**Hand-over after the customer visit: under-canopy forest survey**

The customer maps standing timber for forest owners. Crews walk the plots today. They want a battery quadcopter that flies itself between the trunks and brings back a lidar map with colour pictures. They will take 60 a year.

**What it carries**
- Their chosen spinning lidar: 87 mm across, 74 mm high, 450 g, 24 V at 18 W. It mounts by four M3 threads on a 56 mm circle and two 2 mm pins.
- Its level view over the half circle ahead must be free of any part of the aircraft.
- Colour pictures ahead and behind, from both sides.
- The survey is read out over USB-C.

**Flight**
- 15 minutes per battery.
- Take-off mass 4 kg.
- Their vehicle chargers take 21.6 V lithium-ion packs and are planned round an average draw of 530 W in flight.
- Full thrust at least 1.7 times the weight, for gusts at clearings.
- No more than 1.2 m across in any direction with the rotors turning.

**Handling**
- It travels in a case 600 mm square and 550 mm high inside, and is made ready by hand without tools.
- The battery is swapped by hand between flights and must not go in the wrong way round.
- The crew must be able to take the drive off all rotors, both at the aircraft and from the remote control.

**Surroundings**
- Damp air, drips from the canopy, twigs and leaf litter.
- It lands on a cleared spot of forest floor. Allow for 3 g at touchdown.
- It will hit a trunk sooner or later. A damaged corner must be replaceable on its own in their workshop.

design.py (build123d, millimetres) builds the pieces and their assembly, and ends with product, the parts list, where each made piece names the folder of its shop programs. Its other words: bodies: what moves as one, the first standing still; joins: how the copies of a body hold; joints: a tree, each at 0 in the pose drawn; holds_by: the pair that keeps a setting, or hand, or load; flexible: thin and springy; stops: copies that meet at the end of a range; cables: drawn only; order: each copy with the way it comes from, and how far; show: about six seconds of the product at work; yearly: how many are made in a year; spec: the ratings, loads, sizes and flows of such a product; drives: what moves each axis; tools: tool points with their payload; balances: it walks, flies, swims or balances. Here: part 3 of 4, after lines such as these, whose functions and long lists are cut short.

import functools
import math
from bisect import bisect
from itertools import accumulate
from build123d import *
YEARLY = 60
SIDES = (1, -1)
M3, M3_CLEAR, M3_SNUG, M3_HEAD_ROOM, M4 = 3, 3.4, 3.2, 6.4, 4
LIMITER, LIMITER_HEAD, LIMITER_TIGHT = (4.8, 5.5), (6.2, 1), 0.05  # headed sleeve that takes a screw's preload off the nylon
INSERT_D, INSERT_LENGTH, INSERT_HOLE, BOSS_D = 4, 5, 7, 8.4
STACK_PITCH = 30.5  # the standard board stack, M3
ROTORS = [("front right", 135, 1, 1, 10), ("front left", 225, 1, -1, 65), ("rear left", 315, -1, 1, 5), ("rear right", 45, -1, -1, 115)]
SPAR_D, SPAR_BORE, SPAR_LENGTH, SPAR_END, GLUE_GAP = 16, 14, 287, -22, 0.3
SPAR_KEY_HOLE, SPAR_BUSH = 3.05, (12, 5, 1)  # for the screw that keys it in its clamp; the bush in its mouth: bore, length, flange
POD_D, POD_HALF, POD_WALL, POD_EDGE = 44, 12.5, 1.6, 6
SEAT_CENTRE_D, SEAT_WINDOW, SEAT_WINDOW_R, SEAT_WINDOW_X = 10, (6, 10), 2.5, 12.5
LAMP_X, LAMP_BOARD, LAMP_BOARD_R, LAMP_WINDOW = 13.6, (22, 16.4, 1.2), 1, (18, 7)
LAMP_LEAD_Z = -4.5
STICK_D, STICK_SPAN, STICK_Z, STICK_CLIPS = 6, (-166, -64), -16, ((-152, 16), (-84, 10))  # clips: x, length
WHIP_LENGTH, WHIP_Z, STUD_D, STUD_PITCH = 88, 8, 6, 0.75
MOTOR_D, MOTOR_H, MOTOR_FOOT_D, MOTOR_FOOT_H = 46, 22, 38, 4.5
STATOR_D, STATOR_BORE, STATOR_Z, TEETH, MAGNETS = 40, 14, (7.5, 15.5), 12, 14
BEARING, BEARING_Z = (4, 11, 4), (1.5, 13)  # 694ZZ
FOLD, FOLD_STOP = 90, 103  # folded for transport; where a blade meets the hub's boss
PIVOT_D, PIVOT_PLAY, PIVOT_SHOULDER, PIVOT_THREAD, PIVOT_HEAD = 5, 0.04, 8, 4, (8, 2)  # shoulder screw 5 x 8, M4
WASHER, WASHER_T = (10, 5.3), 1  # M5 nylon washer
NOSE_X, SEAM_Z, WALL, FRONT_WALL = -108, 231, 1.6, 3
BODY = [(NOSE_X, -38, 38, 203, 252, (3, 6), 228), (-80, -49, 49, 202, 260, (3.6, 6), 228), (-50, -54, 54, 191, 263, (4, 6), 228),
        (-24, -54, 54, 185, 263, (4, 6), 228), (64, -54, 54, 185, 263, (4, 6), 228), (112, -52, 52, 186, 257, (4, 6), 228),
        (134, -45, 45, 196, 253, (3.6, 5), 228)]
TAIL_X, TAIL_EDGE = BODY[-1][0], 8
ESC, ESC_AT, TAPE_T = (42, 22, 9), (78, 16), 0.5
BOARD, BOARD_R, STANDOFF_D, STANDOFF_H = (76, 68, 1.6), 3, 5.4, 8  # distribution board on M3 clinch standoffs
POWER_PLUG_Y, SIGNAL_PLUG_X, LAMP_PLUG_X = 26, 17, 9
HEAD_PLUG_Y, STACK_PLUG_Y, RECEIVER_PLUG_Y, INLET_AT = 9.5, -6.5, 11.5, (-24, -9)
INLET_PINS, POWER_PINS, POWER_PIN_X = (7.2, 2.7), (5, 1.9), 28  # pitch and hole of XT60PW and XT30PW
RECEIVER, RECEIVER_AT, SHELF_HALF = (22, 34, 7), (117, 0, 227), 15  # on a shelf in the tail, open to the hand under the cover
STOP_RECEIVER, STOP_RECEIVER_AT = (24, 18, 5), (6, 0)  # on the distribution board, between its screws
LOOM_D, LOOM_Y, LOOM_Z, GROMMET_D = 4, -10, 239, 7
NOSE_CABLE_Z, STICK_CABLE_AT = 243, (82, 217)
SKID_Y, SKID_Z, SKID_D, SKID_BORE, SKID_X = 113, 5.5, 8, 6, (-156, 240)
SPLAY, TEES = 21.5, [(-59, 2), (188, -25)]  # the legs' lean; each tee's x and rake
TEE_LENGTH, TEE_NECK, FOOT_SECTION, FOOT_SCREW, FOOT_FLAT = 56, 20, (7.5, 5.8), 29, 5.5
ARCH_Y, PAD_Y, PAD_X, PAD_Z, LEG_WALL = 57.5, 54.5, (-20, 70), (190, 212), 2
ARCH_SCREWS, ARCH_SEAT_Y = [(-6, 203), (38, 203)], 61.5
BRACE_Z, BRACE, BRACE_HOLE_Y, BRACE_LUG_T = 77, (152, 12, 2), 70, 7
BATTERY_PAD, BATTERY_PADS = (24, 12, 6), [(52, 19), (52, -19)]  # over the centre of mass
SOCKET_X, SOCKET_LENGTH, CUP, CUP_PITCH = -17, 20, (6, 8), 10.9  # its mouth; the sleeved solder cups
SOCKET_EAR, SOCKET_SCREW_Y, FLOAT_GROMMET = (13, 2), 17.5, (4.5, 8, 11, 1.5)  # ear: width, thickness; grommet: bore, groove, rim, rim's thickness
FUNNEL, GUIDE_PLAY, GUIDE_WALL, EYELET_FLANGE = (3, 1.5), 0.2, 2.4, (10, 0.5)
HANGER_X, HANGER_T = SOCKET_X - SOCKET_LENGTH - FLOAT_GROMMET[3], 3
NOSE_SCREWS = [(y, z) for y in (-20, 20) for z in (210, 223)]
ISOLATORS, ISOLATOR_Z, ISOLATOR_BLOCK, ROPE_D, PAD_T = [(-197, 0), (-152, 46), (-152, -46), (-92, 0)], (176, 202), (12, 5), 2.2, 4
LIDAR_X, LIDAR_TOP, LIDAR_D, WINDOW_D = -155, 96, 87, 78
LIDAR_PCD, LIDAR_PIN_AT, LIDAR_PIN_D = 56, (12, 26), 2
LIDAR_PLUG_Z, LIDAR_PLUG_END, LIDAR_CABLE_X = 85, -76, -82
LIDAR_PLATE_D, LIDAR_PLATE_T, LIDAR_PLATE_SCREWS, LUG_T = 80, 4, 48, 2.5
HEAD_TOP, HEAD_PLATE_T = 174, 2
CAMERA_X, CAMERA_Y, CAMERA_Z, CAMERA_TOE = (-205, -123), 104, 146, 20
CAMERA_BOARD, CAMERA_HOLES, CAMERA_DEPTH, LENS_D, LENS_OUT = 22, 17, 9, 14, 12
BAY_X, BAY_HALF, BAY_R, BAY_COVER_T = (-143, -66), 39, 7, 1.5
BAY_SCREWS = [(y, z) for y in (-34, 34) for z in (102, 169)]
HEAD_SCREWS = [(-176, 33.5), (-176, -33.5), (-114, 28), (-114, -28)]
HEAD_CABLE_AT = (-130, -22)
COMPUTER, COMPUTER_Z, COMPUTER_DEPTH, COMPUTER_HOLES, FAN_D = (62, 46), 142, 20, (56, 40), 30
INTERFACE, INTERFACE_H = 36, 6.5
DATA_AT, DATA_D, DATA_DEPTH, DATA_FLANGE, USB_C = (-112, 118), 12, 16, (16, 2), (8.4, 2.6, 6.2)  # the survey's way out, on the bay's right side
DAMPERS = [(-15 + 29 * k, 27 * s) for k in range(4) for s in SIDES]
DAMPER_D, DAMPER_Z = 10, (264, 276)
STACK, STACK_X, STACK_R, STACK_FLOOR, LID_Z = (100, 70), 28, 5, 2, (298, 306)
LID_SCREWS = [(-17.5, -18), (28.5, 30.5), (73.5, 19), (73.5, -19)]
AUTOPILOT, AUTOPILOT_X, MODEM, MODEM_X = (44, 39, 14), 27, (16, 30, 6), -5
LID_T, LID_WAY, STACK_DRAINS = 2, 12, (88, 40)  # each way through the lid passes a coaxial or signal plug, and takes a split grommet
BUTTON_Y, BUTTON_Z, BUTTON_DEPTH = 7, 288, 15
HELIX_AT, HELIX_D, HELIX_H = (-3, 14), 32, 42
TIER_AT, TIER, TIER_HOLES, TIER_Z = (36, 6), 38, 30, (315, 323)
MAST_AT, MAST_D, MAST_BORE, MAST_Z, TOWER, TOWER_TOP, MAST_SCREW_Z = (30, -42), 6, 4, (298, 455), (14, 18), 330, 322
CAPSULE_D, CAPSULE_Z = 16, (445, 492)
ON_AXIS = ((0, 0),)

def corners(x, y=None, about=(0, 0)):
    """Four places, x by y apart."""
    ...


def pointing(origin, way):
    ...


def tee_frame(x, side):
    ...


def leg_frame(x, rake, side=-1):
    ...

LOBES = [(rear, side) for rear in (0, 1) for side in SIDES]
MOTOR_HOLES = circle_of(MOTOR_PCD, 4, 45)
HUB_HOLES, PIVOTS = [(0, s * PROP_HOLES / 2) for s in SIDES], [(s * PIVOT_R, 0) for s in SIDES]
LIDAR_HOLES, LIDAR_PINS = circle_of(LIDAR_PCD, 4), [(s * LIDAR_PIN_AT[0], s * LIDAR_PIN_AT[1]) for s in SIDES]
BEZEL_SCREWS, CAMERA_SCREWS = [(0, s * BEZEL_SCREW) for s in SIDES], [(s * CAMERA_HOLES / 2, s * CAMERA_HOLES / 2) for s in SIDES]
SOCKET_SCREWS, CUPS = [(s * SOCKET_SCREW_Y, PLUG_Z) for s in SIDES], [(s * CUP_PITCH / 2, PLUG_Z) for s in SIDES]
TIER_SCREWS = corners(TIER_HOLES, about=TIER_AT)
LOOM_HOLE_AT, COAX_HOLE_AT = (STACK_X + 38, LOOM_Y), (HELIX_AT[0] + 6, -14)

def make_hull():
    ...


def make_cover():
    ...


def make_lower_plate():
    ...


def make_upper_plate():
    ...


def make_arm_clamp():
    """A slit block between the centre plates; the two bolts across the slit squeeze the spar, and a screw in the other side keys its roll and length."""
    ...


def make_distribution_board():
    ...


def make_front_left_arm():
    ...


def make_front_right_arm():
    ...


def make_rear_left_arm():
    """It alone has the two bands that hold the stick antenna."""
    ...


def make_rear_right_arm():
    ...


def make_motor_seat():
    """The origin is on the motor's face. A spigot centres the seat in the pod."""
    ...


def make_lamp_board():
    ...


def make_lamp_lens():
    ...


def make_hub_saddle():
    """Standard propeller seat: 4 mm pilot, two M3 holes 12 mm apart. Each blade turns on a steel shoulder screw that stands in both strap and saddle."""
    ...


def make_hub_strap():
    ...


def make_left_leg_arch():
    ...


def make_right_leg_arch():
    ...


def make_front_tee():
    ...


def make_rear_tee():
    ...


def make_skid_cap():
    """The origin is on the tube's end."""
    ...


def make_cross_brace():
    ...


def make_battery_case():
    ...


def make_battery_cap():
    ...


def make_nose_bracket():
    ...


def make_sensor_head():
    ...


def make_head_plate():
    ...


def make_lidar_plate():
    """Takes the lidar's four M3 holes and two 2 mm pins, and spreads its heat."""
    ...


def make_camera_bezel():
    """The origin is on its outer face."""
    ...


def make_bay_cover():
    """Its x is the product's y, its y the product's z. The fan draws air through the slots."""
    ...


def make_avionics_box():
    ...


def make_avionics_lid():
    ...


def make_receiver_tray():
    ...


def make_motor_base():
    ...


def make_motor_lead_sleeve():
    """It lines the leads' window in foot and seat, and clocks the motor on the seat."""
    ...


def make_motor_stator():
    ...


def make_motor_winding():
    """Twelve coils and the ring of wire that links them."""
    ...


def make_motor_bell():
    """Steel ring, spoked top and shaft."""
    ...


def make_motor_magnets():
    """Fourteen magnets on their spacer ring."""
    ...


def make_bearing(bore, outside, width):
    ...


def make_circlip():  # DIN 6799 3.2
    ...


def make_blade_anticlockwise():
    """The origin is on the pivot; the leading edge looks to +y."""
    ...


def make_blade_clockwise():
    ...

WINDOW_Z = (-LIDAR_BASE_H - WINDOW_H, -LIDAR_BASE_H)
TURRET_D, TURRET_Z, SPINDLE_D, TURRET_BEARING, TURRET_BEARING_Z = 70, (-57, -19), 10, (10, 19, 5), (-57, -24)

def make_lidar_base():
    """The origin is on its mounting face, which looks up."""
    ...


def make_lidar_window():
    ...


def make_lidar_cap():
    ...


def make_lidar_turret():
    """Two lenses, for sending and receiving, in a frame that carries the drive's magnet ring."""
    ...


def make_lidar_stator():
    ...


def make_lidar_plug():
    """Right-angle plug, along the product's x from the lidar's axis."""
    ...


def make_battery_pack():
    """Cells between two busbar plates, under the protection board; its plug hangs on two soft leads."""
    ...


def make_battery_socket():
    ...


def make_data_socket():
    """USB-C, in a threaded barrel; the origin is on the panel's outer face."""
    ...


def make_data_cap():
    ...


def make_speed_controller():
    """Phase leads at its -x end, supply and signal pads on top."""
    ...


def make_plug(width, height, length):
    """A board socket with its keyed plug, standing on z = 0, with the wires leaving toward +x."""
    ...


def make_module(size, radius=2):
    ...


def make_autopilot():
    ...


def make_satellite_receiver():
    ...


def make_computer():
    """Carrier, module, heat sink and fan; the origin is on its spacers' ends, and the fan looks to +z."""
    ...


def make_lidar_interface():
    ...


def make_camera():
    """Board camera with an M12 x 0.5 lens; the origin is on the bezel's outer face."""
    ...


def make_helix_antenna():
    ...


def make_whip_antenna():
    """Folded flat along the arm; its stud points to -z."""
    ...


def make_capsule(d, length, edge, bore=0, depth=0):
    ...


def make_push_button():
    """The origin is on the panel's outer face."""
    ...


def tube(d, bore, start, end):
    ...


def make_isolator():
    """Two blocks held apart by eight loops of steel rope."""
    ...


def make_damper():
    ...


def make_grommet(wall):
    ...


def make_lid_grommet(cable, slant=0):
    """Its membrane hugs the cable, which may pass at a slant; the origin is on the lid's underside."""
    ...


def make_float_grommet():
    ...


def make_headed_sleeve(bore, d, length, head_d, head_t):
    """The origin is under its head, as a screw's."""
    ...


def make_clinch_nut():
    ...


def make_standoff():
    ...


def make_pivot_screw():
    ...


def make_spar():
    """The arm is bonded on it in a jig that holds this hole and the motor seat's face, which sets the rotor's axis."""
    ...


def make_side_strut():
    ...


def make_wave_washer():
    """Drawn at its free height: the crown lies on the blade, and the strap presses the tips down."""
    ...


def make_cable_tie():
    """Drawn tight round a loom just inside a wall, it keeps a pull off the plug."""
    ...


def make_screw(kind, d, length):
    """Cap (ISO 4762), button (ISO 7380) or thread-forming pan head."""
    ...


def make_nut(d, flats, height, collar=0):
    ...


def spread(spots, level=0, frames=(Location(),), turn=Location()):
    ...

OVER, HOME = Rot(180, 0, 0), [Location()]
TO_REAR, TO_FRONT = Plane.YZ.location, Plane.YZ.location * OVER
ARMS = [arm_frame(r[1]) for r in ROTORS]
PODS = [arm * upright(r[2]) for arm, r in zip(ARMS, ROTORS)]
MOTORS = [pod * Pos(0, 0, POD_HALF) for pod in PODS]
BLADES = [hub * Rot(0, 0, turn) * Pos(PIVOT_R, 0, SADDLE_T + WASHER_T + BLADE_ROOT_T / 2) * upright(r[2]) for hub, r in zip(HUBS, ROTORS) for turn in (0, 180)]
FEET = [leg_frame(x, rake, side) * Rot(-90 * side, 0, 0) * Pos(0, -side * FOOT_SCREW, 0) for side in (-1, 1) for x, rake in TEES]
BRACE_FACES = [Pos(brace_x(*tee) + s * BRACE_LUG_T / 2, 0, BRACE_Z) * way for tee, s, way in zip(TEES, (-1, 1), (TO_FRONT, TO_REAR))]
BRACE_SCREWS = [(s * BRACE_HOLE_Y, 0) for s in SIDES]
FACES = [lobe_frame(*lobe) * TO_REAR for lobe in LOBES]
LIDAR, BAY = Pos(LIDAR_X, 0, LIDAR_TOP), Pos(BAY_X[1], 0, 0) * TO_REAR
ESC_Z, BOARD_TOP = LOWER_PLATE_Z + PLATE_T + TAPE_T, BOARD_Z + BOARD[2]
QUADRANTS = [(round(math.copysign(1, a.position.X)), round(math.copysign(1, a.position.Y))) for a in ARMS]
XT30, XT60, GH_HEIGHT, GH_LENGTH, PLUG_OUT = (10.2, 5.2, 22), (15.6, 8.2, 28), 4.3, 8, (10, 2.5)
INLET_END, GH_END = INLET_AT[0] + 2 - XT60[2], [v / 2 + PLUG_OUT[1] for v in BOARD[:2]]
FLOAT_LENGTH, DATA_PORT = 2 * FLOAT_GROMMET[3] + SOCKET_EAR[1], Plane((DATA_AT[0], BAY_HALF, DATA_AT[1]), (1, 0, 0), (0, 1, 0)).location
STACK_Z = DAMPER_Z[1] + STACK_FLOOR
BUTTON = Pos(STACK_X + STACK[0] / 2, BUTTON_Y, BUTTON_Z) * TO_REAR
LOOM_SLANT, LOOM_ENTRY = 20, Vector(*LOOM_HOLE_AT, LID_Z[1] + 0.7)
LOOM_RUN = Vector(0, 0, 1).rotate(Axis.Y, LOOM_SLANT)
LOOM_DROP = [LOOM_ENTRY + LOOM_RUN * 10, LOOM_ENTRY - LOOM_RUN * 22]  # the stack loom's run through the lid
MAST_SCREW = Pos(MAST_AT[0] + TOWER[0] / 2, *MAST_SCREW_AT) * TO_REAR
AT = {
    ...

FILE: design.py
    "Arch insert": [pointing((x, s * PAD_Y, z), (0, s, 0)) for s in SIDES for x, z in ARCH_SCREWS],
    "Front tee": [tee_frame(TEES[0][0], s) for s in (-1, 1)], "Rear tee": [tee_frame(TEES[1][0], s) for s in (-1, 1)],
    "Foot screw": spread(ON_AXIS, FOOT_FLAT, FEET), "Foot nut": spread(ON_AXIS, -FOOT_FLAT, FEET, OVER),
    "Skid": [Pos(0, s * SKID_Y, SKID_Z) * TO_REAR for s in (-1, 1)],
    "Skid cap": [Pos(x, s * SKID_Y, SKID_Z) * way for s in (-1, 1) for x, way in zip(SKID_X, (TO_FRONT, TO_REAR))],
    "Cross brace": BRACE_FACES, "Brace screw": spread(BRACE_SCREWS, BRACE[2], BRACE_FACES), "Brace insert": spread(BRACE_SCREWS, 0, BRACE_FACES),
    "Socket insert": spread(SOCKET_SCREWS, HANGER_X, [TO_REAR]), "Socket grommet": spread(SOCKET_SCREWS, HANGER_X, [TO_REAR]),
    "Socket eyelet": spread(SOCKET_SCREWS, HANGER_X + FLOAT_LENGTH, [TO_REAR]),
    "Socket screw": spread(SOCKET_SCREWS, HANGER_X + FLOAT_LENGTH + EYELET_FLANGE[1], [TO_REAR]), "Battery pad": spread(BATTERY_PADS, BODY[3][3], turn=OVER),
    "Nose screw": spread(NOSE_SCREWS, NOSE_X + FRONT_WALL, [TO_REAR]), "Nose insert": spread(NOSE_SCREWS, NOSE_X, [TO_REAR]),
    "Isolator": spread(ISOLATORS, ISOLATOR_Z[0]), "Isolator top screw": spread(ISOLATORS, ISOLATOR_Z[1] + PAD_T),
    "Isolator foot screw": spread(ISOLATORS, HEAD_TOP, turn=OVER),
    "Head plate": [Pos(0, 0, HEAD_TOP)], "Head screw": spread(HEAD_SCREWS, HEAD_TOP + HEAD_PLATE_T), "Head insert": spread(HEAD_SCREWS, HEAD_TOP),
    "Head grommet": spread([HEAD_CABLE_AT], HEAD_TOP), "Tail grommet": spread([(LOOM_Y, LOOM_Z)], TAIL_X - WALL, [TO_REAR]),
    "Cable tie": [Pos(TAIL_X - 3, LOOM_Y, LOOM_Z) * TO_FRONT, Pos(NOSE_X + FRONT_WALL + 0.2, 0, NOSE_CABLE_Z) * TO_REAR,
                  Pos(*HEAD_CABLE_AT, HEAD_TOP - 1.4) * OVER * Rot(0, 0, -90), Plane(LOOM_ENTRY - LOOM_RUN * 9, (0, 1, 0), LOOM_RUN).location],
    "Lidar plate": [LIDAR], "Lidar base": [LIDAR], "Lidar window": [LIDAR], "Lidar cap": [LIDAR], "Lidar turret": [LIDAR], "Lidar stator": [LIDAR],
    "Lidar bearing": [LIDAR * Pos(0, 0, z) for z in TURRET_BEARING_Z], "Lidar plug": [Pos(LIDAR_X, 0, LIDAR_PLUG_Z)],
    "Lidar screw": spread(LIDAR_HOLES, LIDAR_PLATE_T, [LIDAR]), "Lidar pin": spread(LIDAR_PINS, -2.5, [LIDAR]),
    "Lidar plate sleeve": spread(corners(LIDAR_PLATE_SCREWS), LIDAR_PLATE_T + LIMITER[1], [LIDAR]),
    "Lidar plate screw": spread(corners(LIDAR_PLATE_SCREWS), LIDAR_PLATE_T + LIMITER[1] + LIMITER_HEAD[1], [LIDAR]),
    "Data socket": [DATA_PORT], "Data nut": [DATA_PORT * Pos(0, 0, -WALL) * OVER], "Data cap": [DATA_PORT * Pos(0, 0, DATA_FLANGE[1])],
    "Lidar interface": spread(ON_AXIS, LIDAR_PLATE_T, [LIDAR]), "Interface screw": spread(corners(STACK_PITCH), LIDAR_PLATE_T + INTERFACE_H, [LIDAR]),
    "Camera bezel": FACES, "Camera": FACES, "Bezel screw": spread(BEZEL_SCREWS, 0, FACES), "Camera screw": spread(CAMERA_SCREWS, -CAMERA_DEPTH - 1.6, FACES, OVER),
    "Bay cover": [BAY], "Bay screw": spread(BAY_SCREWS, BAY_COVER_T, [BAY]), "Computer": spread([(0, COMPUTER_Z)], 0, [BAY]),
    "Computer screw": spread(corners(*COMPUTER_HOLES, (0, COMPUTER_Z)), BAY_COVER_T, [BAY]),
    "Damper insert": spread(DAMPERS, DAMPER_Z[0]), "Damper": spread(DAMPERS, DAMPER_Z[0]), "Damper screw": spread(DAMPERS, STACK_Z),
    "Autopilot": [Pos(AUTOPILOT_X, 0, STACK_Z)], "Telemetry radio": [Pos(MODEM_X, 0, STACK_Z)],
    "Arming button": [BUTTON], "Button nut": [BUTTON],
    "Loom grommet": spread([LOOM_HOLE_AT], LID_Z[1] - LID_T), "Lead grommet": spread([TIER_AT], LID_Z[1] - LID_T),
    "Coax grommet": spread([COAX_HOLE_AT], LID_Z[1] - LID_T),
    "Lid screw": spread(LID_SCREWS, LID_Z[0] + 3.5), "Helix antenna": spread([HELIX_AT], LID_Z[1]),
    "Tier insert": spread(TIER_SCREWS, LID_Z[1]), "Tier spacer": spread(TIER_SCREWS, LID_Z[1]), "Tier screw": spread(TIER_SCREWS, TIER_Z[1] + 1.6),
    "Satellite receiver": spread([TIER_AT], TIER_Z[1]),
    "Mast": spread([MAST_AT]), "Mast antenna": spread([MAST_AT], CAPSULE_Z[0]), "Mast screw": [MAST_SCREW], "Mast nut": [MAST_SCREW * Pos(0, 0, -TOWER[0]) * OVER],
}


def placed(name, piece):
    return [place * piece for place in AT[name]]


if __name__ == "__main__":
    insert, locknut = tube(INSERT_D, M3, -INSERT_LENGTH, 0), make_nut(M3, 5.5, 2.4, 1.6)
    lens, lamp_board, limiter = make_lamp_lens(), make_lamp_board(), make_headed_sleeve(M3_CLEAR, *LIMITER, *LIMITER_HEAD)
    assembly = Compound(children=[
        *placed("Hull", make_hull()),  # Hull
        *placed("Cover", make_cover()),  # Cover
        *placed("Lower plate", make_lower_plate()),  # Lower plate
        *placed("Upper plate", make_upper_plate()),  # Upper plate
        *placed("Arm clamp", make_arm_clamp()),  # Arm clamp
        *placed("Clamp bolt", make_screw("cap", M3, 30)),  # Clamp bolt
        *placed("Clamp nut", make_clinch_nut()),  # Clamp nut
        *placed("Plate screw", make_screw("button", M3, 6)),  # Plate screw
        *placed("Plate insert", insert),  # Plate insert
        *placed("Cover screw", make_screw("button", M3, 12)),  # Cover screw
        *placed("Cover insert", insert),  # Cover insert
        *placed("Standoff", make_standoff()),  # Standoff
        *placed("Distribution board", make_distribution_board()),  # Distribution board
        *placed("Board screw", make_screw("button", M3, 6)),  # Board screw
        *placed("Inlet plug", make_plug(*XT60)),  # Inlet plug
        *placed("Power plug", make_plug(*XT30)),  # Power plug
        *placed("Signal plug", make_plug(7, GH_HEIGHT, GH_LENGTH)),  # Signal plug
        *placed("Lamp plug", make_plug(5.8, GH_HEIGHT, GH_LENGTH)),  # Lamp plug
        *placed("Receiver plug", make_plug(8.3, GH_HEIGHT, GH_LENGTH)),  # Receiver plug
        *placed("Loom plug", make_plug(15.8, GH_HEIGHT, GH_LENGTH)),  # Loom plug
        *placed("Stack plug", make_plug(20.8, GH_HEIGHT, GH_LENGTH)),  # Stack plug
        *placed("Thermal tape", make_module((*ESC[:2], TAPE_T))),  # Thermal tape
        *placed("Speed controller", make_speed_controller()),  # Speed controller
        *placed("Control receiver", make_module(RECEIVER)),  # Control receiver
        *placed("Stop receiver", make_module(STOP_RECEIVER)),  # Stop receiver
        *placed("Tail grommet", make_grommet(WALL)),  # Tail grommet
        *placed("Cable tie", make_cable_tie()),  # Cable tie
        *placed("Front right arm", make_front_right_arm()),  # Front right arm
        *placed("Front left arm", make_front_left_arm()),  # Front left arm
        *placed("Rear left arm", make_rear_left_arm()),  # Rear left arm
        *placed("Rear right arm", make_rear_right_arm()),  # Rear right arm
        *placed("Spar", make_spar()),  # Spar
        *placed("Spar screw", make_screw("button", M3, 8)),  # Spar screw
        *placed("Spar bush", make_headed_sleeve(SPAR_BUSH[0], SPAR_BORE, SPAR_BUSH[1], SPAR_D, SPAR_BUSH[2])),  # Spar bush
        *placed("Side strut", make_side_strut()),  # Side strut
        *placed("Strut screw", make_screw("button", M3, 20)),  # Strut screw
        *placed("Strut nut", locknut),  # Strut nut
        *placed("Motor seat", make_motor_seat()),  # Motor seat
        *placed("Seat sleeve", limiter),  # Seat sleeve
        *placed("Seat screw", make_screw("cap", M3, 10)),  # Seat screw
        *placed("Motor screw", make_screw("button", M3, 8)),  # Motor screw
        *placed("Motor base", make_motor_base()),  # Motor base
        *placed("Motor lead sleeve", make_motor_lead_sleeve()),  # Motor lead sleeve
        *placed("Motor stator", make_motor_stator()),  # Motor stator
        *placed("Motor winding", make_motor_winding()),  # Motor winding
        *placed("Motor bearing", make_bearing(*BEARING)),  # Motor bearing
        *placed("Motor bell", make_motor_bell()),  # Motor bell
        *placed("Motor magnets", make_motor_magnets()),  # Motor magnets
        *placed("Motor clip", make_circlip()),  # Motor clip

        *placed("Hub saddle", make_hub_saddle()),  # Hub saddle
        *placed("Hub strap", make_hub_strap()),  # Hub strap
        *placed("Hub screw", make_screw("button", M3, 16)),  # Hub screw
        *placed("Pivot screw", make_pivot_screw()),  # Pivot screw
        *placed("Blade washer", tube(*WASHER, 0, WASHER_T)),  # Blade washer
        *placed("Wave washer", make_wave_washer()),  # Wave washer
        *placed("Anticlockwise blade", make_blade_anticlockwise()),  # Anticlockwise blade
        *placed("Clockwise blade", make_blade_clockwise()),  # Clockwise blade
        *placed("Green lamp board", lamp_board),  # Green lamp board
        *placed("White lamp board", lamp_board),  # White lamp board
        *placed("Green lens", lens),  # Green lens
        *placed("White lens", lens),  # White lens
        *placed("Whip antenna", make_whip_antenna()),  # Whip antenna
        *placed("Antenna nut", make_nut(STUD_D, 10, 3)),  # Antenna nut
        *placed("Stick antenna", make_capsule(STICK_D, STICK_SPAN[1] - STICK_SPAN[0], 2)),  # Stick antenna
        *placed("Left leg arch", make_left_leg_arch()),  # Left leg arch
        *placed("Right leg arch", make_right_leg_arch()),  # Right leg arch
        *placed("Arch screw", make_screw("button", M3, 12)),  # Arch screw
        *placed("Arch insert", insert),  # Arch insert
        *placed("Front tee", make_front_tee()),  # Front tee
        *placed("Rear tee", make_rear_tee()),  # Rear tee
        *placed("Foot screw", make_screw("button", M3, 16)),  # Foot screw
        *placed("Foot nut", locknut),  # Foot nut
        *placed("Skid", tube(SKID_D, SKID_BORE, *SKID_X)),  # Skid
        *placed("Skid cap", make_skid_cap()),  # Skid cap
        *placed("Cross brace", make_cross_brace()),  # Cross brace
        *placed("Brace screw", make_screw("button", M3, 8)),  # Brace screw
        *placed("Brace insert", insert),  # Brace insert
        *placed("Battery case", make_battery_case()),  # Battery case
        *placed("Battery cap", make_battery_cap()),  # Battery cap
        *placed("Battery pack", make_battery_pack()),  # Battery pack
        *placed("Battery socket", make_battery_socket()),  # Battery socket
        *placed("Socket screw", make_screw("button", M3, 10)),  # Socket screw
        *placed("Socket insert", insert),  # Socket insert
        *placed("Socket grommet", make_float_grommet()),  # Socket grommet
        *placed("Socket eyelet", make_headed_sleeve(M3_SNUG, FLOAT_GROMMET[0], FLOAT_LENGTH, *EYELET_FLANGE)),  # Socket eyelet
        *placed("Battery pad", make_module(BATTERY_PAD)),  # Battery pad
        *placed("Nose bracket", make_nose_bracket()),  # Nose bracket
        *placed("Nose screw", make_screw("button", M3, 8)),  # Nose screw
        *placed("Nose insert", insert),  # Nose insert
        *placed("Isolator", make_isolator()),  # Isolator
        *placed("Isolator top screw", make_screw("button", M3, 8)),  # Isolator top screw
        *placed("Isolator foot screw", make_screw("button", M3, 6)),  # Isolator foot screw
        *placed("Head plate", make_head_plate()),  # Head plate
        *placed("Head screw", make_screw("button", M3, 6)),  # Head screw
        *placed("Head insert", insert),  # Head insert
        *placed("Head grommet", make_grommet(HEAD_PLATE_T)),  # Head grommet
        *placed("Sensor head", make_sensor_head()),  # Sensor head
        *placed("Lidar plate", make_lidar_plate()),  # Lidar plate
        *placed("Lidar base", make_lidar_base()),  # Lidar base
        *placed("Lidar window", make_lidar_window()),  # Lidar window
        *placed("Lidar cap", make_lidar_cap()),  # Lidar cap
        *placed("Lidar turret", make_lidar_turret()),  # Lidar turret
        *placed("Lidar stator", make_lidar_stator()),  # Lidar stator
        *placed("Lidar bearing", make_bearing(*TURRET_BEARING)),  # Lidar bearing
        *placed("Lidar plug", make_lidar_plug()),  # Lidar plug
        *placed("Lidar screw", make_screw("button", M3, 8)),  # Lidar screw
        *placed("Lidar pin", make_capsule(LIDAR_PIN_D, 6, 0.2)),  # Lidar pin
        *placed("Lidar plate screw", make_screw("cap", M3, 10)),  # Lidar plate screw
        *placed("Lidar plate sleeve", limiter),  # Lidar plate sleeve
        *placed("Lidar interface", make_lidar_interface()),  # Lidar interface
        *placed("Interface screw", make_screw("button", M3, 10)),  # Interface screw
        *placed("Camera bezel", make_camera_bezel()),  # Camera bezel
        *placed("Camera", make_camera()),  # Camera
        *placed("Bezel screw", make_screw("tapping", 2.2, 6.5)),  # Bezel screw
        *placed("Camera screw", make_screw("tapping", 2.2, 6.5)),  # Camera screw
        *placed("Bay cover", make_bay_cover()),  # Bay cover
        *placed("Bay screw", make_screw("tapping", 2.2, 6.5)),  # Bay screw
        *placed("Computer", make_computer()),  # Computer
        *placed("Computer screw", make_screw("button", M3, 6)),  # Computer screw
        *placed("Data socket", make_data_socket()),  # Data socket
        *placed("Data nut", make_nut(DATA_D, 15, 2.5)),  # Data nut
        *placed("Data cap", make_data_cap()),  # Data cap
        *placed("Damper insert", insert),  # Damper insert
        *placed("Damper", make_damper()),  # Damper
        *placed("Damper screw", make_screw("button", M3, 6)),  # Damper screw
        *placed("Avionics box", make_avionics_box()),  # Avionics box
        *placed("Avionics lid", make_avionics_lid()),  # Avionics lid
        *placed("Lid screw", make_screw("tapping", 2.2, 9.5)),  # Lid screw
        *placed("Loom grommet", make_lid_grommet(LOOM_D, LOOM_SLANT)),  # Loom grommet
        *placed("Lead grommet", make_lid_grommet(2)),  # Lead grommet
        *placed("Coax grommet", make_lid_grommet(1.2)),  # Coax grommet
        *placed("Autopilot", make_autopilot()),  # Autopilot
        *placed("Telemetry radio", make_module(MODEM)),  # Telemetry radio
        *placed("Arming button", make_push_button()),  # Arming button
        *placed("Button nut", make_nut(STUD_D, 10, 3)),  # Button nut
        *placed("Helix antenna", make_helix_antenna()),  # Helix antenna
        *placed("Tier insert", insert),  # Tier insert
        *placed("Tier spacer", tube(6, M3_SNUG, 0, TIER_Z[0] - LID_Z[1])),  # Tier spacer
        *placed("Receiver tray", make_receiver_tray()),  # Receiver tray
        *placed("Satellite receiver", make_satellite_receiver()),  # Satellite receiver
        *placed("Tier screw", make_screw("button", M3, 25)),  # Tier screw
        *placed("Mast", tube(MAST_D, MAST_BORE, *MAST_Z)),  # Mast
        *placed("Mast antenna", make_capsule(CAPSULE_D, CAPSULE_Z[1] - CAPSULE_Z[0], 4, MAST_D + GLUE_GAP, MAST_Z[1] - CAPSULE_Z[0])),  # Mast antenna
        *placed("Mast screw", make_screw("button", M3, 20)),  # Mast screw
        *placed("Mast nut", locknut),  # Mast nut
    ])


# ---------------------------------------------------------------- product

BLACK, RED, ANODISED, CARBON = "#25272d plastic", "#d5222c plastic", "#1c1d21 paint", "#1e2024 plastic"
MOTOR = "brushless outrunner motor 4008, 380 rpm/V, 24 V 400 W"
LIMITER_UNIT = "headed compression limiter for M3, knurled, 4.8 x 5.5"
LIDAR_UNIT = "spinning lidar with its own brushless motor, 64 channels, 90 deg field, 24 V 18 W, IP68"


def sintered(*names, finish=BLACK):
    return {n: {"folder": n.lower().replace(" ", "_"), "material": "PA12", "finish": finish} for n in names}


def aluminium(grade, *names):
    return {n: {"folder": n.lower().replace(" ", "_"), "material": f"aluminium {grade}", "finish": ANODISED} for n in names}


def standard(designation, *names, **more):
    return {n: {"bought": designation, **more} for n in names}


def unit(name, designation, material, finish, grams, threads=None):
    return {name: {"bought": designation, "material": material, "finish": finish, "grams": grams, **({"threads": threads} if threads else {})}}


def tapped(spots, start, end, d=M3, pitch=0.5, male=False):
    return [{"male": male, "d": d, "pitch": pitch, "from": [x, y, start], "to": [x, y, end]} for x, y in spots]


def all_of(*names):
    return [f"{name}-{k + 1}" for name in names for k in range(len(AT[name]))]


def share(name, k, of=4):
    """The k-th of equal shares of a piece's copies."""
    each = len(AT[name]) // of
    return all_of(name)[k * each:(k + 1) * each]


def place_of(copy):
    name, _, number = copy.rpartition("-")
    return AT[name][int(number) - 1]


def point(frame, *at):
    return [round(v, 3) for v in (frame * Pos(*at)).position]


def way(frame, *direction):
    return [round(v, 5) for v in (frame * Pos(*direction)).position - frame.position]


def put(copies, origin=None, travel=30):
    copies = [copies] if isinstance(copies, str) else copies
    return [{"put": copies, **({"from": list(origin), "travel": travel} if origin else {})}]


def fit(copies, travel=20, origin=(0, 0, 1)):
    """Steps that bring copies in along their own axis, parallel ones together."""
    ways = {}
    for copy in all_of(copies) if isinstance(copies, str) else copies:
        ways.setdefault(tuple(v + 0.0 for v in way(place_of(copy), *origin)), []).append(copy)
    return [step for direction, same in ways.items() for step in put(same, direction, travel)]


def tie(number):
    return [{"put": [f"Cable tie-{number}"], "in_place": "tied"}]


def group(name, *steps):
    return [{"group": name, "steps": sum(steps, [])}]


def joined(how, copies, hosts):
    copies, hosts = (all_of(c) if isinstance(c, str) else c for c in (copies, hosts))
    return [[copy, hosts[k * len(hosts) // len(copies)], how] for k, copy in enumerate(copies)]


UP, DOWN, REAR, FRONT = (0, 0, 1), (0, 0, -1), (1, 0, 0), (-1, 0, 0)
ARM_NAMES = [f"{r[0].capitalize()} arm-1" for r in ROTORS]
BLADE_NAMES = [f"{'Anticlockwise' if r[3] > 0 else 'Clockwise'} blade-{k // 2 * 2 + n + 1}" for k, r in enumerate(ROTORS) for n in range(2)]
LAMP_BOARDS, LENSES = all_of("Green lamp board", "White lamp board"), all_of("Green lens", "White lens")
ARCHES, PLUGS = all_of("Left leg arch", "Right leg arch"), all_of("Inlet plug", "Power plug", "Signal plug", "Lamp plug", "Receiver plug", "Loom plug", "Stack plug")
MOTOR_PARTS = ("Motor base", "Motor lead sleeve", "Motor stator", "Motor winding", "Motor bearing", "Motor bell", "Motor magnets", "Motor clip")
ROTOR_PARTS = ("Motor bell", "Motor magnets", "Motor clip", "Hub saddle", "Hub strap", "Hub screw", "Pivot screw", "Blade washer", "Wave washer")
LIDAR_PARTS = all_of("Lidar base", "Lidar window", "Lidar cap", "Lidar stator", "Lidar bearing", "Lidar turret")


def arm_steps(k):
    axis = way(PODS[k], *UP)
    drive = group(f"drive {k + 1}", put(sum((share(n, k) for n in MOTOR_PARTS), [])), fit(share("Motor seat", k), 20, DOWN), fit(share("Motor screw", k)))
    whip = fit([f"Whip antenna-{k - 1}"]) + fit([f"Antenna nut-{k - 1}"], 30) if ROTORS[k][2] < 0 else []
    stick = fit("Stick antenna", 210) if ARM_NAMES[k] == "Rear left arm-1" else []
    return drive + group(f"arm {k + 1}", put(ARM_NAMES[k]), fit(share("Seat sleeve", k), 25), stick, fit(share("Spar", k), 240),
                         put(share("Arm clamp", k), way(ARMS[k], *FRONT)), fit(share("Spar screw", k)), fit(share("Spar bush", k)), put(LAMP_BOARDS[k], axis),
                         fit([LENSES[k]], 25, REAR), whip, put(f"@drive {k + 1}", axis), fit(share("Seat screw", k), 30))


def side_steps(k, front, rear):
    return group(("right side", "left side")[k], put(f"Side strut-{k + 1}"), put(f"@arm {front}", FRONT), put(f"@arm {rear}", REAR),
                 fit(share("Strut screw", k, 2), 30), fit(share("Strut nut", k, 2)))


def propeller_steps(k):
    axis = way(PODS[k], *UP)
    return group(f"propeller {k + 1}", put(share("Hub saddle", k)), fit(share("Blade washer", k)), put(BLADE_NAMES[2 * k:2 * k + 2], axis),
                 fit(share("Wave washer", k)), fit(share("Hub strap", k)), fit(share("Pivot screw", k))) + put(f"@propeller {k + 1}", axis) + fit(share("Hub screw", k))


def camera_steps(k):
    return group(f"camera {k + 1}", put(share("Camera bezel", k)), fit(share("Camera", k), 30, DOWN), fit(share("Camera screw", k)))


def gear_steps(k):
    tees, side = [f"Front tee-{k + 1}", f"Rear tee-{k + 1}"], (-1, 1)[k]
    return group(f"gear {k + 1}", put(ARCHES[k]), *[put(tee, way(leg_frame(*at, side), *DOWN)) for tee, at in zip(tees, TEES)],
                 fit(share("Foot screw", k, 2)), fit(share("Foot nut", k, 2)), put(f"Skid-{k + 1}", REAR, 400), fit(share("Skid cap", k, 2)),
                 fit(all_of("Brace insert")[1 - k::2]))


def lead(d, finish, radius, *way_points):
    """A cable on the frame through corner points, each rounded to the radius as far as its neighbours leave room."""
    p = [Vector(q) for q in way_points]
    through = [(p[0], p[1] - p[0])]
    for k in range(1, len(p) - 1):
        before, after = p[k] - p[k - 1], p[k + 1] - p[k]
        room = min(before.length / (1 if k == 1 else 2), after.length / (1 if k == len(p) - 2 else 2))
        back = min(radius * math.tan(math.radians(before.get_angle(after)) / 2), room)
        through += [(p[k] - before.normalized() * back, before), (p[k] + after.normalized() * back, after)]
    through.append((p[-1], p[-1] - p[-2]))
    through = [(a, t) for k, (a, t) in enumerate(through) if k == len(through) - 1 or (through[k + 1][0] - a).length > 0.3]
    return {"d": d, "finish": finish, "through": [["frame", [round(v, 2) for v in a], [round(v, 3) for v in t.normalized()]] for a, t in through]}


RECEIVER_PORTS = (RECEIVER_AT[0] - RECEIVER[0] / 2, RECEIVER_AT[2] + RECEIVER[2] / 2)


def arm_leads(k):
    """Phase, lamp, supply, signal and antenna leads of one corner"""
    (a, b), arm, pod, mouth = QUADRANTS[k], ARMS[k], PODS[k], SPAR_END - SPAR_LENGTH
    here = lambda *points: [(a * x, b * y, z) for x, y, z in points]
    level, outer, pads, plug_z = point(arm, mouth, 0, 0)[2] - 0.6, a * b, ESC_Z + ESC[2] - 3, BOARD_TOP + GH_HEIGHT / 2
    phases = [lead(2.2, "black rubber", 9, point(pod, -SEAT_WINDOW_X, outer * t, POD_HALF + STATOR_Z[0] - 1.8), point(pod, -SEAT_WINDOW_X, outer * t, 0),
                   point(pod, -60, outer * t, 0), point(arm, mouth + 40, 0, t),
                   *here((16.6, 16.6, level + t), (21.4, 5, level + t), (36, 5, level + t),
                         (49, ESC_AT[1] + 2 * t, ESC_Z + 3), (ESC_AT[0] - ESC[0] / 2, ESC_AT[1] + 2 * t, ESC_Z + 3)))
              for t in (-3.2, 0, 3.2)]
    lamp = lead(1.4, "grey rubber", 6, point(pod, LAMP_X, 0, LAMP_LEAD_Z), point(pod, 0, -2.5 * outer, LAMP_LEAD_Z),
                point(pod, -60, 0, LAMP_LEAD_Z), point(arm, mouth + 40, 4.5 * outer, 0),
                *here((15.8, 22.2, level), (LAMP_PLUG_X, 25, level), (LAMP_PLUG_X, 44, level), (LAMP_PLUG_X, 44, plug_z),
                      (LAMP_PLUG_X, GH_END[1], plug_z)))
    supply = [lead(2.6, colour, 11, *here((BOARD[0] / 2 + PLUG_OUT[0], POWER_PLUG_Y + 2.5 * s, plug_z), (60, POWER_PLUG_Y + 2.5 * s, plug_z),
                                          (93, ESC_AT[1] + 5 * s, 242), (93, ESC_AT[1] + 5 * s, pads))) for s, colour in ((-outer, "red rubber"), (outer, "black rubber"))]
    signal = lead(1.4, "white rubber", 7, *here((SIGNAL_PLUG_X, GH_END[1], plug_z), (SIGNAL_PLUG_X, 43, plug_z), (50, 40, plug_z), (62, 33, 234),
                                                (62, ESC_AT[1] + 4, 234), (62, ESC_AT[1] + 4, pads)))
    coax = [lead(1.2, "black rubber", 5, point(arm, 0, 0, POD_HALF - 6), point(arm, 0, 0, 1), point(arm, -14, -2 * outer, 3), point(arm, -50, -3.5 * outer, 3.5),
                 point(arm, mouth + 40, -4.5 * outer, -1), *here((23.4, 17.6, level), (19, 13, level + 1), (23, 9, 230), (40, 6, RECEIVER_PORTS[1]),
                                                                 (RECEIVER_PORTS[0], 6, RECEIVER_PORTS[1])))] if a > 0 else []
    return [*phases, lamp, *supply, signal, *coax]


def body_leads():
    plug_z, end_x, inlet_z = BOARD_TOP + GH_HEIGHT / 2, GH_END[0], BOARD_TOP + XT60[1] / 2
    ports, cups, top = BAY_X[1] - COMPUTER_DEPTH - 9, SOCKET_X - SOCKET_LENGTH - CUP[1], STACK_Z + AUTOPILOT[2]
    pilot_rear, jack_z, aerial_z = AUTOPILOT_X + AUTOPILOT[0] / 2, LIDAR_TOP + LIDAR_PLATE_T + INTERFACE_H, TIER_Z[1] + 4
    bend, inlet_y = 12, {s: INLET_AT[1] + s * INLET_PINS[0] / 2 for s in SIDES}
    # The battery's leads rise through the lower plate's window and end in a loop, which lets their plug be drawn from the board's front edge.
    battery = [lead(4, colour, bend, (cups, y, z), (cups - bend, y, z), (cups - bend, 4 * s, z + 2 * bend), (-38, 2.1 * s, 202), (-38, 2.1 * s, inlet_z - 2 * bend),
                    (INLET_END - bend, 2.1 * s - 1, inlet_z - 2 * bend), (INLET_END - bend, inlet_y[s], inlet_z), (INLET_END, inlet_y[s], inlet_z))
               for s, (y, z), colour in zip(SIDES, CUPS, ("red rubber", "black rubber"))]
    stack_loom = lead(LOOM_D, "dark grey rubber", 14, (end_x, STACK_PLUG_Y, plug_z), (88, STACK_PLUG_Y, plug_z), (114, LOOM_Y, LOOM_Z), *[(x, LOOM_Y, z) for x, z in (
        (150, LOOM_Z), (184, 251), (184, 272), (125, 291), (94, 314))], *LOOM_DROP, (pilot_rear, LOOM_Y, LOOM_DROP[1].Z))
    head_loom = lead(LOOM_D, "dark grey rubber", 16, (-end_x, HEAD_PLUG_Y, plug_z), (-64, HEAD_PLUG_Y, plug_z), (-88, 0, NOSE_CABLE_Z), (-142, 0, NOSE_CABLE_Z),
                     (-138, -45, 242), (-127, -41, 204), (*HEAD_CABLE_AT, 186), (*HEAD_CABLE_AT, COMPUTER_Z + 4), (ports, HEAD_CABLE_AT[1], COMPUTER_Z + 4))
    data = lead(3, "blue rubber", 9, point(DATA_PORT, 0, 0, -DATA_DEPTH), point(DATA_PORT, 0, 0, -DATA_DEPTH - 11), (DATA_AT[0], 20, COMPUTER_Z + 1),
                (ports, 22, COMPUTER_Z + 4))
    cameras = [lead(2, "black rubber", 9, point(face, 0, 0, -CAMERA_DEPTH - 1.6), point(face, 0, 0, -32), (-170 + 14 * rear, 60 * side, CAMERA_Z),
                    (-170 + 14 * rear, (8 + 6 * rear) * side, CAMERA_Z), (ports, (8 + 6 * rear) * side, CAMERA_Z)) for face, (rear, side) in zip(FACES, LOBES)]
    return [
        *battery, stack_loom, head_loom, data, *cameras,
        lead(5, "black rubber", 17, (LIDAR_CABLE_X, 0, LIDAR_PLUG_Z + 9), (LIDAR_CABLE_X, 0, jack_z + 6), (LIDAR_X + INTERFACE / 2, 0, jack_z + 6)),
        lead(3, "blue rubber", 14, (LIDAR_X - 9, 0, jack_z + 12), (LIDAR_X - 9, 0, COMPUTER_Z + 2), (ports, 0, COMPUTER_Z + 2)),
        lead(1.2, "black rubber", 6, point(ARMS[2], STICK_SPAN[0], 0, STICK_Z), (STICK_CABLE_AT[0], -STICK_CABLE_AT[0], STICK_CABLE_AT[1]),
             (STICK_CABLE_AT[0], -40, STICK_CABLE_AT[1]), (RECEIVER_PORTS[0] + 3, -31, RECEIVER_PORTS[1]), (RECEIVER_PORTS[0] + 3, -RECEIVER[1] / 2, RECEIVER_PORTS[1])),
        *[lead(1, colour, 8, (end_x, RECEIVER_PLUG_Y + y, plug_z), (56, RECEIVER_PLUG_Y + y, plug_z), (80, 1 + y, 243), (94, y, RECEIVER_PORTS[1]),
               (RECEIVER_PORTS[0], y, RECEIVER_PORTS[1])) for y, colour in ((-2, "red rubber"), (0, "white rubber"), (2, "black rubber"))],
        lead(1.2, "black rubber", 5, (*MAST_AT, MAST_Z[1]), (*MAST_AT, 289), (MAST_AT[0], -26, 289), (MODEM_X, -26, 290), (MODEM_X, -10, 292),
             (MODEM_X, -10, STACK_Z + MODEM[2])),
        lead(1.2, "black rubber", 5, (*HELIX_AT, LID_Z[1] - 7), (*HELIX_AT, 292), (*COAX_HOLE_AT, 292), (*COAX_HOLE_AT, aerial_z), (7, TIER_AT[1] - 7, aerial_z),
             (TIER_AT[0] - TIER / 2 - 2, TIER_AT[1] - 7, aerial_z)),
        lead(2, "white rubber", 8, (*TIER_AT, TIER_Z[1] - GH_HEIGHT), (*TIER_AT, top + 6), (AUTOPILOT_X + 8, 8, top - 4)),
        lead(1, "yellow rubber", 4, (AUTOPILOT_X + 8, 11, top - 4), (AUTOPILOT_X + 8, 11, top + 4), (pilot_rear + 6, LOOM_Y + 5, top + 4),
             (pilot_rear + 6, LOOM_Y + 4, LOOM_DROP[1].Z), (pilot_rear, LOOM_Y + 4, LOOM_DROP[1].Z)),
        lead(1.4, "white rubber", 6, (MODEM_X - 3, 2, STACK_Z + MODEM[2]), (MODEM_X - 3, 2, top + 8), (AUTOPILOT_X - 15, 6, top + 8), (AUTOPILOT_X - 15, 6, top - 4)),
        *[lead(1, colour, 6, (STACK_X + STACK[0] / 2 - BUTTON_DEPTH, BUTTON_Y + 2 * s, BUTTON_Z), (pilot_rear, BUTTON_Y + 2 * s, BUTTON_Z))
          for s, colour in zip(SIDES, ("red rubber", "black rubber"))],
    ]


FOLDS = [f"{r[0]} blade {n + 1}" for r in ROTORS for n in range(2)]
SPIN = lambda turns: {**{f"{r[0]} rotor": 360 * turns for r in ROTORS}, "lidar scan": 180 * turns}

product = {
    "name": "Lidar survey quadcopter",
    "yearly": YEARLY,
    "pieces": {
        **sintered("Hull", "Cover", "Nose bracket", "Sensor head", "Camera bezel", "Avionics box", "Skid cap", *[n[:-2] for n in ARM_NAMES]),
        **sintered("Left leg arch", "Right leg arch", "Front tee", "Rear tee", "Battery case", "Battery cap", finish="#33363f plastic"),
        **sintered("Avionics lid", "Receiver tray", finish=RED),
        **aluminium("6061-T6", "Lower plate", "Upper plate", "Head plate", "Bay cover", "Cross brace", "Hub strap", "Lidar plate"),
        **aluminium("6061-T6", "Arm clamp", "Motor seat", "Hub saddle"),
        "Green lens": {"folder": "lamp_lens", "material": "resin", "finish": "#2cf08a plastic"},
        "White lens": {"folder": "lamp_lens", "material": "resin", "finish": "#c8dcff plastic"},
        "Green lamp board": {"folder": "green_lamp_board", "material": "FR4", "finish": "white plastic"},
        "White lamp board": {"folder": "white_lamp_board", "material": "FR4", "finish": "white plastic"},
        "Distribution board": {"folder": "distribution_board", "material": "FR4", "finish": "green plastic"},
        **unit("Motor base", MOTOR, "aluminium", ANODISED, 15, tapped(MOTOR_HOLES, 0, MOTOR_FOOT_H)),
        **unit("Motor lead sleeve", MOTOR, "silicone", "black rubber", 0.2),
        **unit("Motor stator", MOTOR, "electrical steel", "grey paint", 35),
        **unit("Motor winding", MOTOR, "copper", "copper", 22),
        **unit("Motor bearing", MOTOR, "steel", "steel", 1.7),
        **unit("Motor bell", MOTOR, "aluminium", ANODISED, 25, tapped(HUB_HOLES, MOTOR_H, BEARING_Z[1] + BEARING[2] + 0.5)),
        **unit("Motor magnets", MOTOR, "neodymium", "nickel", 11),
        **unit("Motor clip", MOTOR, "spring steel", "blackened steel", 0.1),
        **unit("Anticlockwise blade", "folding propeller blade 16 x 5.4, anticlockwise", "carbon fibre", "#30343d plastic", 11),
        **unit("Clockwise blade", "folding propeller blade 16 x 5.4, clockwise", "carbon fibre", "#30343d plastic", 11),
        **unit("Speed controller", "brushless speed controller 6S 40 A with current limit, coated board and bullet sockets", "aluminium", ANODISED, 24),
        **unit("Thermal tape", "thermal adhesive tape 42 x 22 x 0.5", "acrylic", "white plastic", 0.8),
        **unit("Spar", "carbon fibre tube 16 x 14, cut and cross-drilled to order", "carbon fibre", CARBON, 21),
        **unit("Side strut", "carbon fibre tube 12 x 10, cut and cross-drilled to order", "carbon fibre", "#3a3d46 plastic", 23),
        **unit("Spar bush", "nylon cable bush 14 x 12", "PA6", "black plastic", 0.3),
        **unit("Skid", "carbon fibre tube 8 x 6", "carbon fibre", "#3a3d46 plastic", 13),
        **unit("Mast", "carbon fibre tube 6 x 4", "carbon fibre", CARBON, 5),
        **unit("Lidar base", LIDAR_UNIT, "aluminium", "aluminium", 150, tapped(LIDAR_HOLES, 0, -6)),
        **unit("Lidar window", LIDAR_UNIT, "PC", "#0a0a0c plastic", 16),
        **unit("Lidar cap", LIDAR_UNIT, "aluminium", "aluminium", 120),
        **unit("Lidar turret", LIDAR_UNIT, "aluminium", ANODISED, 130),
        **unit("Lidar stator", LIDAR_UNIT, "copper", "copper", 24),
        **unit("Lidar bearing", LIDAR_UNIT, "steel", "steel", 5),
        **unit("Lidar plug", "right-angle latching plug, power and Ethernet", "brass", "nickel", 16),
        **unit("Lidar interface", "lidar interface board with fused converter to 24 V 1.5 A, on spacers", "FR4", "green plastic", 18),
        **unit("Computer", "embedded GPU computer, 12 to 26 V, 20 W, with fused converter, storage, heat sink and fan", "aluminium", "dark grey paint", 120, tapped(corners(*COMPUTER_HOLES), 0, -7)),
        **unit("Data socket", "USB-C 3.1 panel socket M12 x 1, sealed, with lead", "brass", "nickel", 9, tapped(ON_AXIS, 0, -DATA_DEPTH, DATA_D, 1, True)),
        **unit("Data nut", "panel nut M12 x 1, 15 across flats", "brass", "nickel", 1.7, tapped(ON_AXIS, 0, 2.5, DATA_D, 1)),
        **unit("Data cap", "USB-C dust cap", "silicone", "black rubber", 0.5),
        **unit("Camera", "colour board camera with M12 lens, 5 V 1 W", "FR4", "#0c0c10 plastic", 11),
        **unit("Autopilot", "autopilot 5 V 2.5 W with damped inertial unit, barometer and compass", "ABS", "dark grey plastic", 32),
        **unit("Satellite receiver", "RTK satellite receiver board 5 V 0.7 W", "FR4", "#3b3550 plastic", 12),
        **unit("Telemetry radio", "telemetry radio 5 V 1 W", "ABS", "grey plastic", 8),
        **unit("Control receiver", "remote control receiver 5 V 0.5 W, three antennas", "ABS", "grey plastic", 8),
        **unit("Stop receiver", "stop receiver module 7 to 30 V 0.4 W, latching, range 50 m, paired with a pocket transmitter with guarded button", "FR4", "green plastic", 4),
        **unit("Helix antenna", "helical satellite antenna 32 x 42", "ABS", "black plastic", 19, tapped(ON_AXIS, 0, -7, STUD_D, STUD_PITCH, True)),
        **unit("Whip antenna", "right-angle dipole antenna 2.4 GHz", "ABS", BLACK, 7, tapped(ON_AXIS, 0, -6, STUD_D, STUD_PITCH, True)),
        **unit("Stick antenna", "stick dipole antenna 920 MHz", "ABS", BLACK, 4),
        **unit("Mast antenna", "capsule antenna 16 x 47", "ABS", "#3a3436 plastic", 8),
        **unit("Battery pack", "lithium-ion battery 6S3P 21.6 V 7.5 Ah 75 A continuous with balancing protection board, thermistor and XT90-S anti-spark plug", "steel", "#2a62b8 plastic", 850),
        **unit("Battery socket", "XT90 panel socket 90 A, with ears for grommets", "PA6", "yellow plastic", 10),
        **unit("Socket grommet", "mounting grommet 8 x 2, bore 4.5, 40 Shore A", "silicone", "black rubber", 0.4),
        **unit("Socket eyelet", "flanged eyelet 4.5 x 5 for M3, flange 10", "brass", "brass", 0.6),
        **unit("Battery pad", "self-adhesive foam pad 24 x 12 x 6 with slip film, 50 kPa", "foam", "black rubber", 0.4),
        # Each socket on the board and the plug in it are drawn as one piece; the plugs pull out
        **unit("Inlet plug", "XT60PW socket and plug, 60 A, 180 A peak", "PA6", "yellow plastic", 7),
        **unit("Power plug", "XT30PW socket and plug, 30 A peak", "PA6", "yellow plastic", 2.5),
        # A throttle lead's plug has an empty middle pole, so that it is too wide for the lamp's socket beside it, which has the battery's voltage.
        **unit("Signal plug", "JST GH socket and plug, 3 poles", "PA6", "white plastic", 0.25),
        **unit("Lamp plug", "JST GH socket and plug, 2 poles", "PA6", "white plastic", 0.2),
        **unit("Receiver plug", "JST GH socket and plug, 4 poles", "PA6", "white plastic", 0.3),
        **unit("Loom plug", "JST GH socket and plug, 10 poles", "PA6", "white plastic", 0.6),
        **unit("Stack plug", "JST GH socket and plug, 14 poles", "PA6", "white plastic", 0.8),
        **unit("Isolator", "compact wire rope isolator 26 high, M3", "stainless steel", "#2c2e33 paint", 10,
               tapped(ON_AXIS, 0, ISOLATOR_BLOCK[1]) + tapped(ON_AXIS, ISOLATOR_Z[1] - ISOLATOR_Z[0], ISOLATOR_Z[1] - ISOLATOR_Z[0] - ISOLATOR_BLOCK[1])),
        # The dampers are of gel between two metal ends, soft enough to keep the rotors' shake from the light stack
        **unit("Damper", "silicone gel vibration damper 12 x 12, M3 male and female, 1.5 N/mm", "silicone", "#a8508e plastic", 2,
               tapped(ON_AXIS, 0, -4.5, male=True) + tapped(ON_AXIS, DAMPER_Z[1] - DAMPER_Z[0], DAMPER_Z[1] - DAMPER_Z[0] - 5)),
        **unit("Tail grommet", "split cable grommet 7 x 1.6", "rubber", "black rubber", 0.2),
        **unit("Head grommet", "split cable grommet 7 x 2", "rubber", "black rubber", 0.2),
        **unit("Loom grommet", "split membrane grommet 12 x 2 for a 4 mm cable", "rubber", "black rubber", 0.4),
        **unit("Lead grommet", "split membrane grommet 12 x 2 for a 2 mm cable", "rubber", "black rubber", 0.4),
        **unit("Coax grommet", "split membrane grommet 12 x 2 for a 1.2 mm cable", "rubber", "black rubber", 0.4),
        **unit("Cable tie", "cable tie 2.5 x 100, trimmed", "PA6", "black plastic", 0.1),
        **unit("Tier spacer", "nylon spacer 6 x 3.2 x 9", "PA6", "black plastic", 0.2),
        **unit("Arming button", "miniature push button switch 24 V 0.5 A, M6 bush", "PA6", "red plastic", 2, tapped(ON_AXIS, -WALL, 4, STUD_D, STUD_PITCH, True)),
        **unit("Pivot screw", "low-head shoulder screw 5 x 8, M4 x 4", "stainless steel", "blackened steel", 2.2,
               tapped(ON_AXIS, -PIVOT_SHOULDER, -PIVOT_SHOULDER - PIVOT_THREAD, M4, 0.7, True)),
        **unit("Standoff", "self-clinching standoff M3 x 8, barrel 5.4", "steel", "zinc steel", 1, tapped(ON_AXIS, STANDOFF_H, 0)),
        **unit("Seat sleeve", LIMITER_UNIT, "brass", "brass", 0.6), **unit("Lidar plate sleeve", LIMITER_UNIT, "brass", "brass", 0.6),
        # The screws are stainless A2, blackened but for those on the body's sides and at the feet, with a threadlocking patch where they have no locknut.
        # Those that clamp nylon or a circuit board are tightened to 0.3 N m, those on metal or on a sleeve to 0.8, the pivot screws to 1.2.
        **standard("ISO7380 M3x6", "Plate screw", "Board screw", "Isolator foot screw", "Head screw", "Computer screw", "Damper screw"),
        **standard("ISO7380 M3x8", "Motor screw", "Spar screw", "Brace screw", "Nose screw", "Isolator top screw", "Lidar screw"),
        **standard("ISO7380 M3x10", "Interface screw", "Socket screw"),
        **standard("ISO7380 M3x12", "Cover screw", "Arch screw", finish="stainless steel"),
        **standard("ISO7380 M3x16", "Hub screw"),
        **standard("ISO7380 M3x16", "Foot screw", finish="stainless steel"),
        **standard("ISO7380 M3x20", "Mast screw", "Strut screw"),
        **standard("ISO7380 M3x25", "Tier screw"),
        **standard("ISO4762 M3x10", "Seat screw", "Lidar plate screw"),
        **standard("ISO4762 M3x30", "Clamp bolt"),
        **standard("TAPPING 2.2x6.5", "Camera screw", "Bay screw"),
        **standard("TAPPING 2.2x6.5", "Bezel screw", finish="blackened steel"),
        **standard("TAPPING 2.2x9.5", "Lid screw"),
        **standard("ISO10511 M3", "Foot nut", "Mast nut"),
        **standard("ISO10511 M3", "Strut nut", finish="blackened steel"),
        **standard("CLINCH M3", "Clamp nut"),
        **standard("ISO4035 M6x0.75", "Antenna nut", "Button nut"),
        **standard("INSERT M3x5", *[n for n in AT if n.endswith("insert")]),
        **standard("NYLON M5", "Blade washer"),
        "Wave washer": {"bought": "wave spring washer 10 x 5.3 x 0.2, single wave, free height 1.2, 30 N/mm", "material": "stainless steel",
                        "finish": "stainless steel", "grams": 0.1, "flexible": True},
        **standard("ISO2338 2x6", "Lidar pin"),
    },
    "bodies": {
        "frame": ["Hull-1"],
        **{f"{r[0]} rotor": sum((share(n, k) for n in ROTOR_PARTS), []) for k, r in enumerate(ROTORS)},
        **{fold: [blade] for fold, blade in zip(FOLDS, BLADE_NAMES)},
        "turret": ["Lidar turret-1"],
    },
    "joins": [
        # The brass inserts are melted in, and the standoffs clinched
        *joined("press", all_of("Plate insert", "Arch insert", "Socket insert"), "Hull"), *joined("press", all_of("Cover insert", "Damper insert"), "Cover"),
        *joined("press", "Nose insert", "Nose bracket"), *joined("press", "Head insert", "Sensor head"), *joined("press", "Tier insert", "Avionics lid"),
        *joined("press", "Brace insert", 2 * ARCHES[::-1]), *joined("press", "Standoff", "Upper plate"), *joined("press", "Lidar pin", "Lidar plate"),
        *joined("press", "Clamp nut", "Lower plate"), *joined("press", "Seat sleeve", ARM_NAMES), *joined("press", "Lidar plate sleeve", "Sensor head"),
        *joined("press", "Spar bush", "Spar"), *joined("press", "Data cap", "Data socket"),
        *joined("glue", "Spar", ARM_NAMES), *joined("glue", LENSES, ARM_NAMES),
        # The lamp boards in their slots, and the pack on its case's floor and ribs, are bedded in silicone.
        *joined("glue", LAMP_BOARDS, ARM_NAMES), *joined("glue", "Battery pack", "Battery case"), *joined("glue", "Battery pad", "Hull"),
        *joined("clamp", "Arm clamp", "Spar"), *joined("clamp", "Mast", "Avionics box"),
        *joined("glue", "Stick antenna", "Rear left arm"), *joined("glue", "Mast antenna", "Mast"),
        *joined("glue", "Front tee", "Skid"), *joined("glue", "Rear tee", "Skid"), *joined("glue", "Skid cap", "Skid"),
        # The receiver, the autopilot and the radio stand on adhesive foam tape, which is not drawn
        *joined("glue", "Thermal tape", "Lower plate"), *joined("glue", "Speed controller", "Thermal tape"), *joined("glue", "Control receiver", "Hull"),
        *joined("glue", all_of("Autopilot", "Telemetry radio"), "Avionics box"), *joined("glue", "Battery cap", "Battery case"),
        *joined("solder", [*PLUGS, "Stop receiver-1"], "Distribution board"),
        *joined("snap", "Battery case", "Hull"),
        *joined("press", "Lidar plug", "Lidar base"),  # it latches in its socket and comes out by hand
    ],
    "joints": [
        *[{"name": f"{r[0]} rotor", "type": "hinge", "on": "frame", "moves": f"{r[0]} rotor", "at": point(motor, 0, 0, 0), "axis": way(arm, 0, 0, r[3])}
          for r, motor, arm in zip(ROTORS, MOTORS, ARMS)],
        *[{"name": fold, "type": "hinge", "on": f"{ROTORS[k // 2][0]} rotor", "moves": fold, "at": point(BLADES[k], 0, 0, 0), "axis": way(BLADES[k], *UP),
           "range": [-FOLD_STOP, FOLD_STOP], "holds_by": [f"Wave washer-{k + 1}", BLADE_NAMES[k]]} for k, fold in enumerate(FOLDS)],
        {"name": "lidar scan", "type": "hinge", "on": "frame", "moves": "turret", "at": point(LIDAR, 0, 0, sum(WINDOW_Z) / 2), "axis": DOWN},
    ],
    "stops": [{"joint": fold, "at": s * FOLD_STOP, "between": [BLADE_NAMES[k], f"Hub saddle-{k // 2 + 1}"]} for k, fold in enumerate(FOLDS) for s in SIDES],
    # 380 rpm/V gives 0.025 N m per A: 0.3 N m at 12 A, and 0.45 N m for about 20 N of thrust at the controller's limit of 18 A.
    # The controller holds the speed under 6,500 rpm.
    "drives": [
        *[{"joint": f"{r[0]} rotor", "by": [f"Motor stator-{k + 1}", f"Motor magnets-{k + 1}"], "rated": 0.3, "peak": 0.45, "speed": 39000, "brake": False}
          for k, r in enumerate(ROTORS)],
        {"joint": "lidar scan", "by": ["Lidar stator-1", "Lidar turret-1"], "rated": 0.01, "peak": 0.02, "speed": 7200, "brake": False},
    ],
    "tools": [{"on": "Lidar base-1", "at": point(LIDAR, 0, 0, sum(WINDOW_Z) / 2), "payload_kg": 0}],  # the sensor head is the whole payload
    "balances": True,  # the centre of mass is 20 mm ahead of the rotors' centre: in hover each front rotor gives 10.7 N, each rear one 9.1

    # Rails
    #   Battery 21.6 V, 22 A in hover, 75 A peak: pack, XT90-S anti-spark plug (the isolator), socket, two 12 AWG leads, XT60, shunt on the distribution board.
    #   Drives 21.6 V, 18 A peak each: XT30, two 16 AWG leads, 40 A speed controller, three 18 AWG phase leads through the spar, motor.
    #   Payload 21.6 V, 2 A, 3 A fuse F1: head loom to the computer; from there one lead to the lidar interface and the lidar, and one to each camera.
    #   Avionics 5 V, 1 A, 1 A fuse F2 and converter U1: two cores of the stack loom to the autopilot, and the receiver's lead. Nothing else hangs on it.
    #   Lamps 21.6 V, 30 mA each: a resettable fuse for each (F3 to F6), and a lead through the spar.
    #   Stop receiver 21.6 V, 20 mA: fuse F7 on the distribution board, and the converter in the receiver.
    # Signals
    #   Throttle: autopilot, stack loom, distribution board, one signal lead to each speed controller. The motors are sensorless and have no brakes.
    #   The battery's voltage and current reach the autopilot through the stack loom, so that it counts the charge.
    #   The satellite receiver's time pulse goes on from its lead through both looms to the computer, which times lidar and cameras by it.
    #   The survey leaves by the USB-C socket on the head's right side.
    #   The computer's serial link and the control receiver's reach the autopilot through the board and the stack loom.
    #   Satellite receiver, telemetry radio and arming button each have a lead to the autopilot; each antenna has a coaxial lead.
    #   Looms (ten and fourteen cores), lamp and throttle leads (two) and the modules' leads are each drawn as one cable, without the plugs at the modules
    #   The lidar's drive and encoder and the computer's fan are wired inside their units.
    # Stop: the arming button, or the kill switch through the control receiver, takes the throttle off all four drives.
    #   The stop receiver does so without the autopilot: it holds the four throttle lines low on the distribution board.
    "cables": [*(cable for k in range(4) for cable in arm_leads(k)), *body_leads()],
    "order": [
        *put("Hull-1"), *fit("Plate insert"), *fit("Arch insert"), *fit("Socket insert"), *fit("Battery pad"),
        *group("socket", put("Battery socket-1"), fit("Socket grommet"), fit("Socket eyelet")), *put("@socket", REAR, 190), *fit("Socket screw"),
        *group("nose", put("Nose bracket-1"), fit("Nose insert")), *put("@nose", FRONT), *fit("Nose screw"),
        *(step for k in range(4) for step in camera_steps(k)),
        *group("lidar", put("Lidar plate-1"), fit("Lidar pin", 20, DOWN), put(LIDAR_PARTS, DOWN), fit("Lidar screw"), fit("Lidar interface"), fit("Interface screw")),
        *group("computer", put("Bay cover-1"), fit("Computer", 30, DOWN), fit("Computer screw")),
        *group("suspension", put("Head plate-1"), fit("Head grommet"), fit("Isolator"), fit("Isolator foot screw")),
        *group("head", put("Sensor head-1"), fit("Head insert"), fit("Lidar plate sleeve", 90), fit("Data socket", 25), fit("Data nut", 18), fit("Data cap"),
               *[put(f"@camera {k + 1}", way(face, *UP)) for k, face in enumerate(FACES)], fit("Bezel screw"),
               put("@lidar", DOWN, 40), fit("Lidar plate screw", 90), put("Lidar plug-1", REAR, 60), put("@computer", REAR, 45), fit("Bay screw"),
               tie(3), put("@suspension", UP), fit("Head screw", 40)),
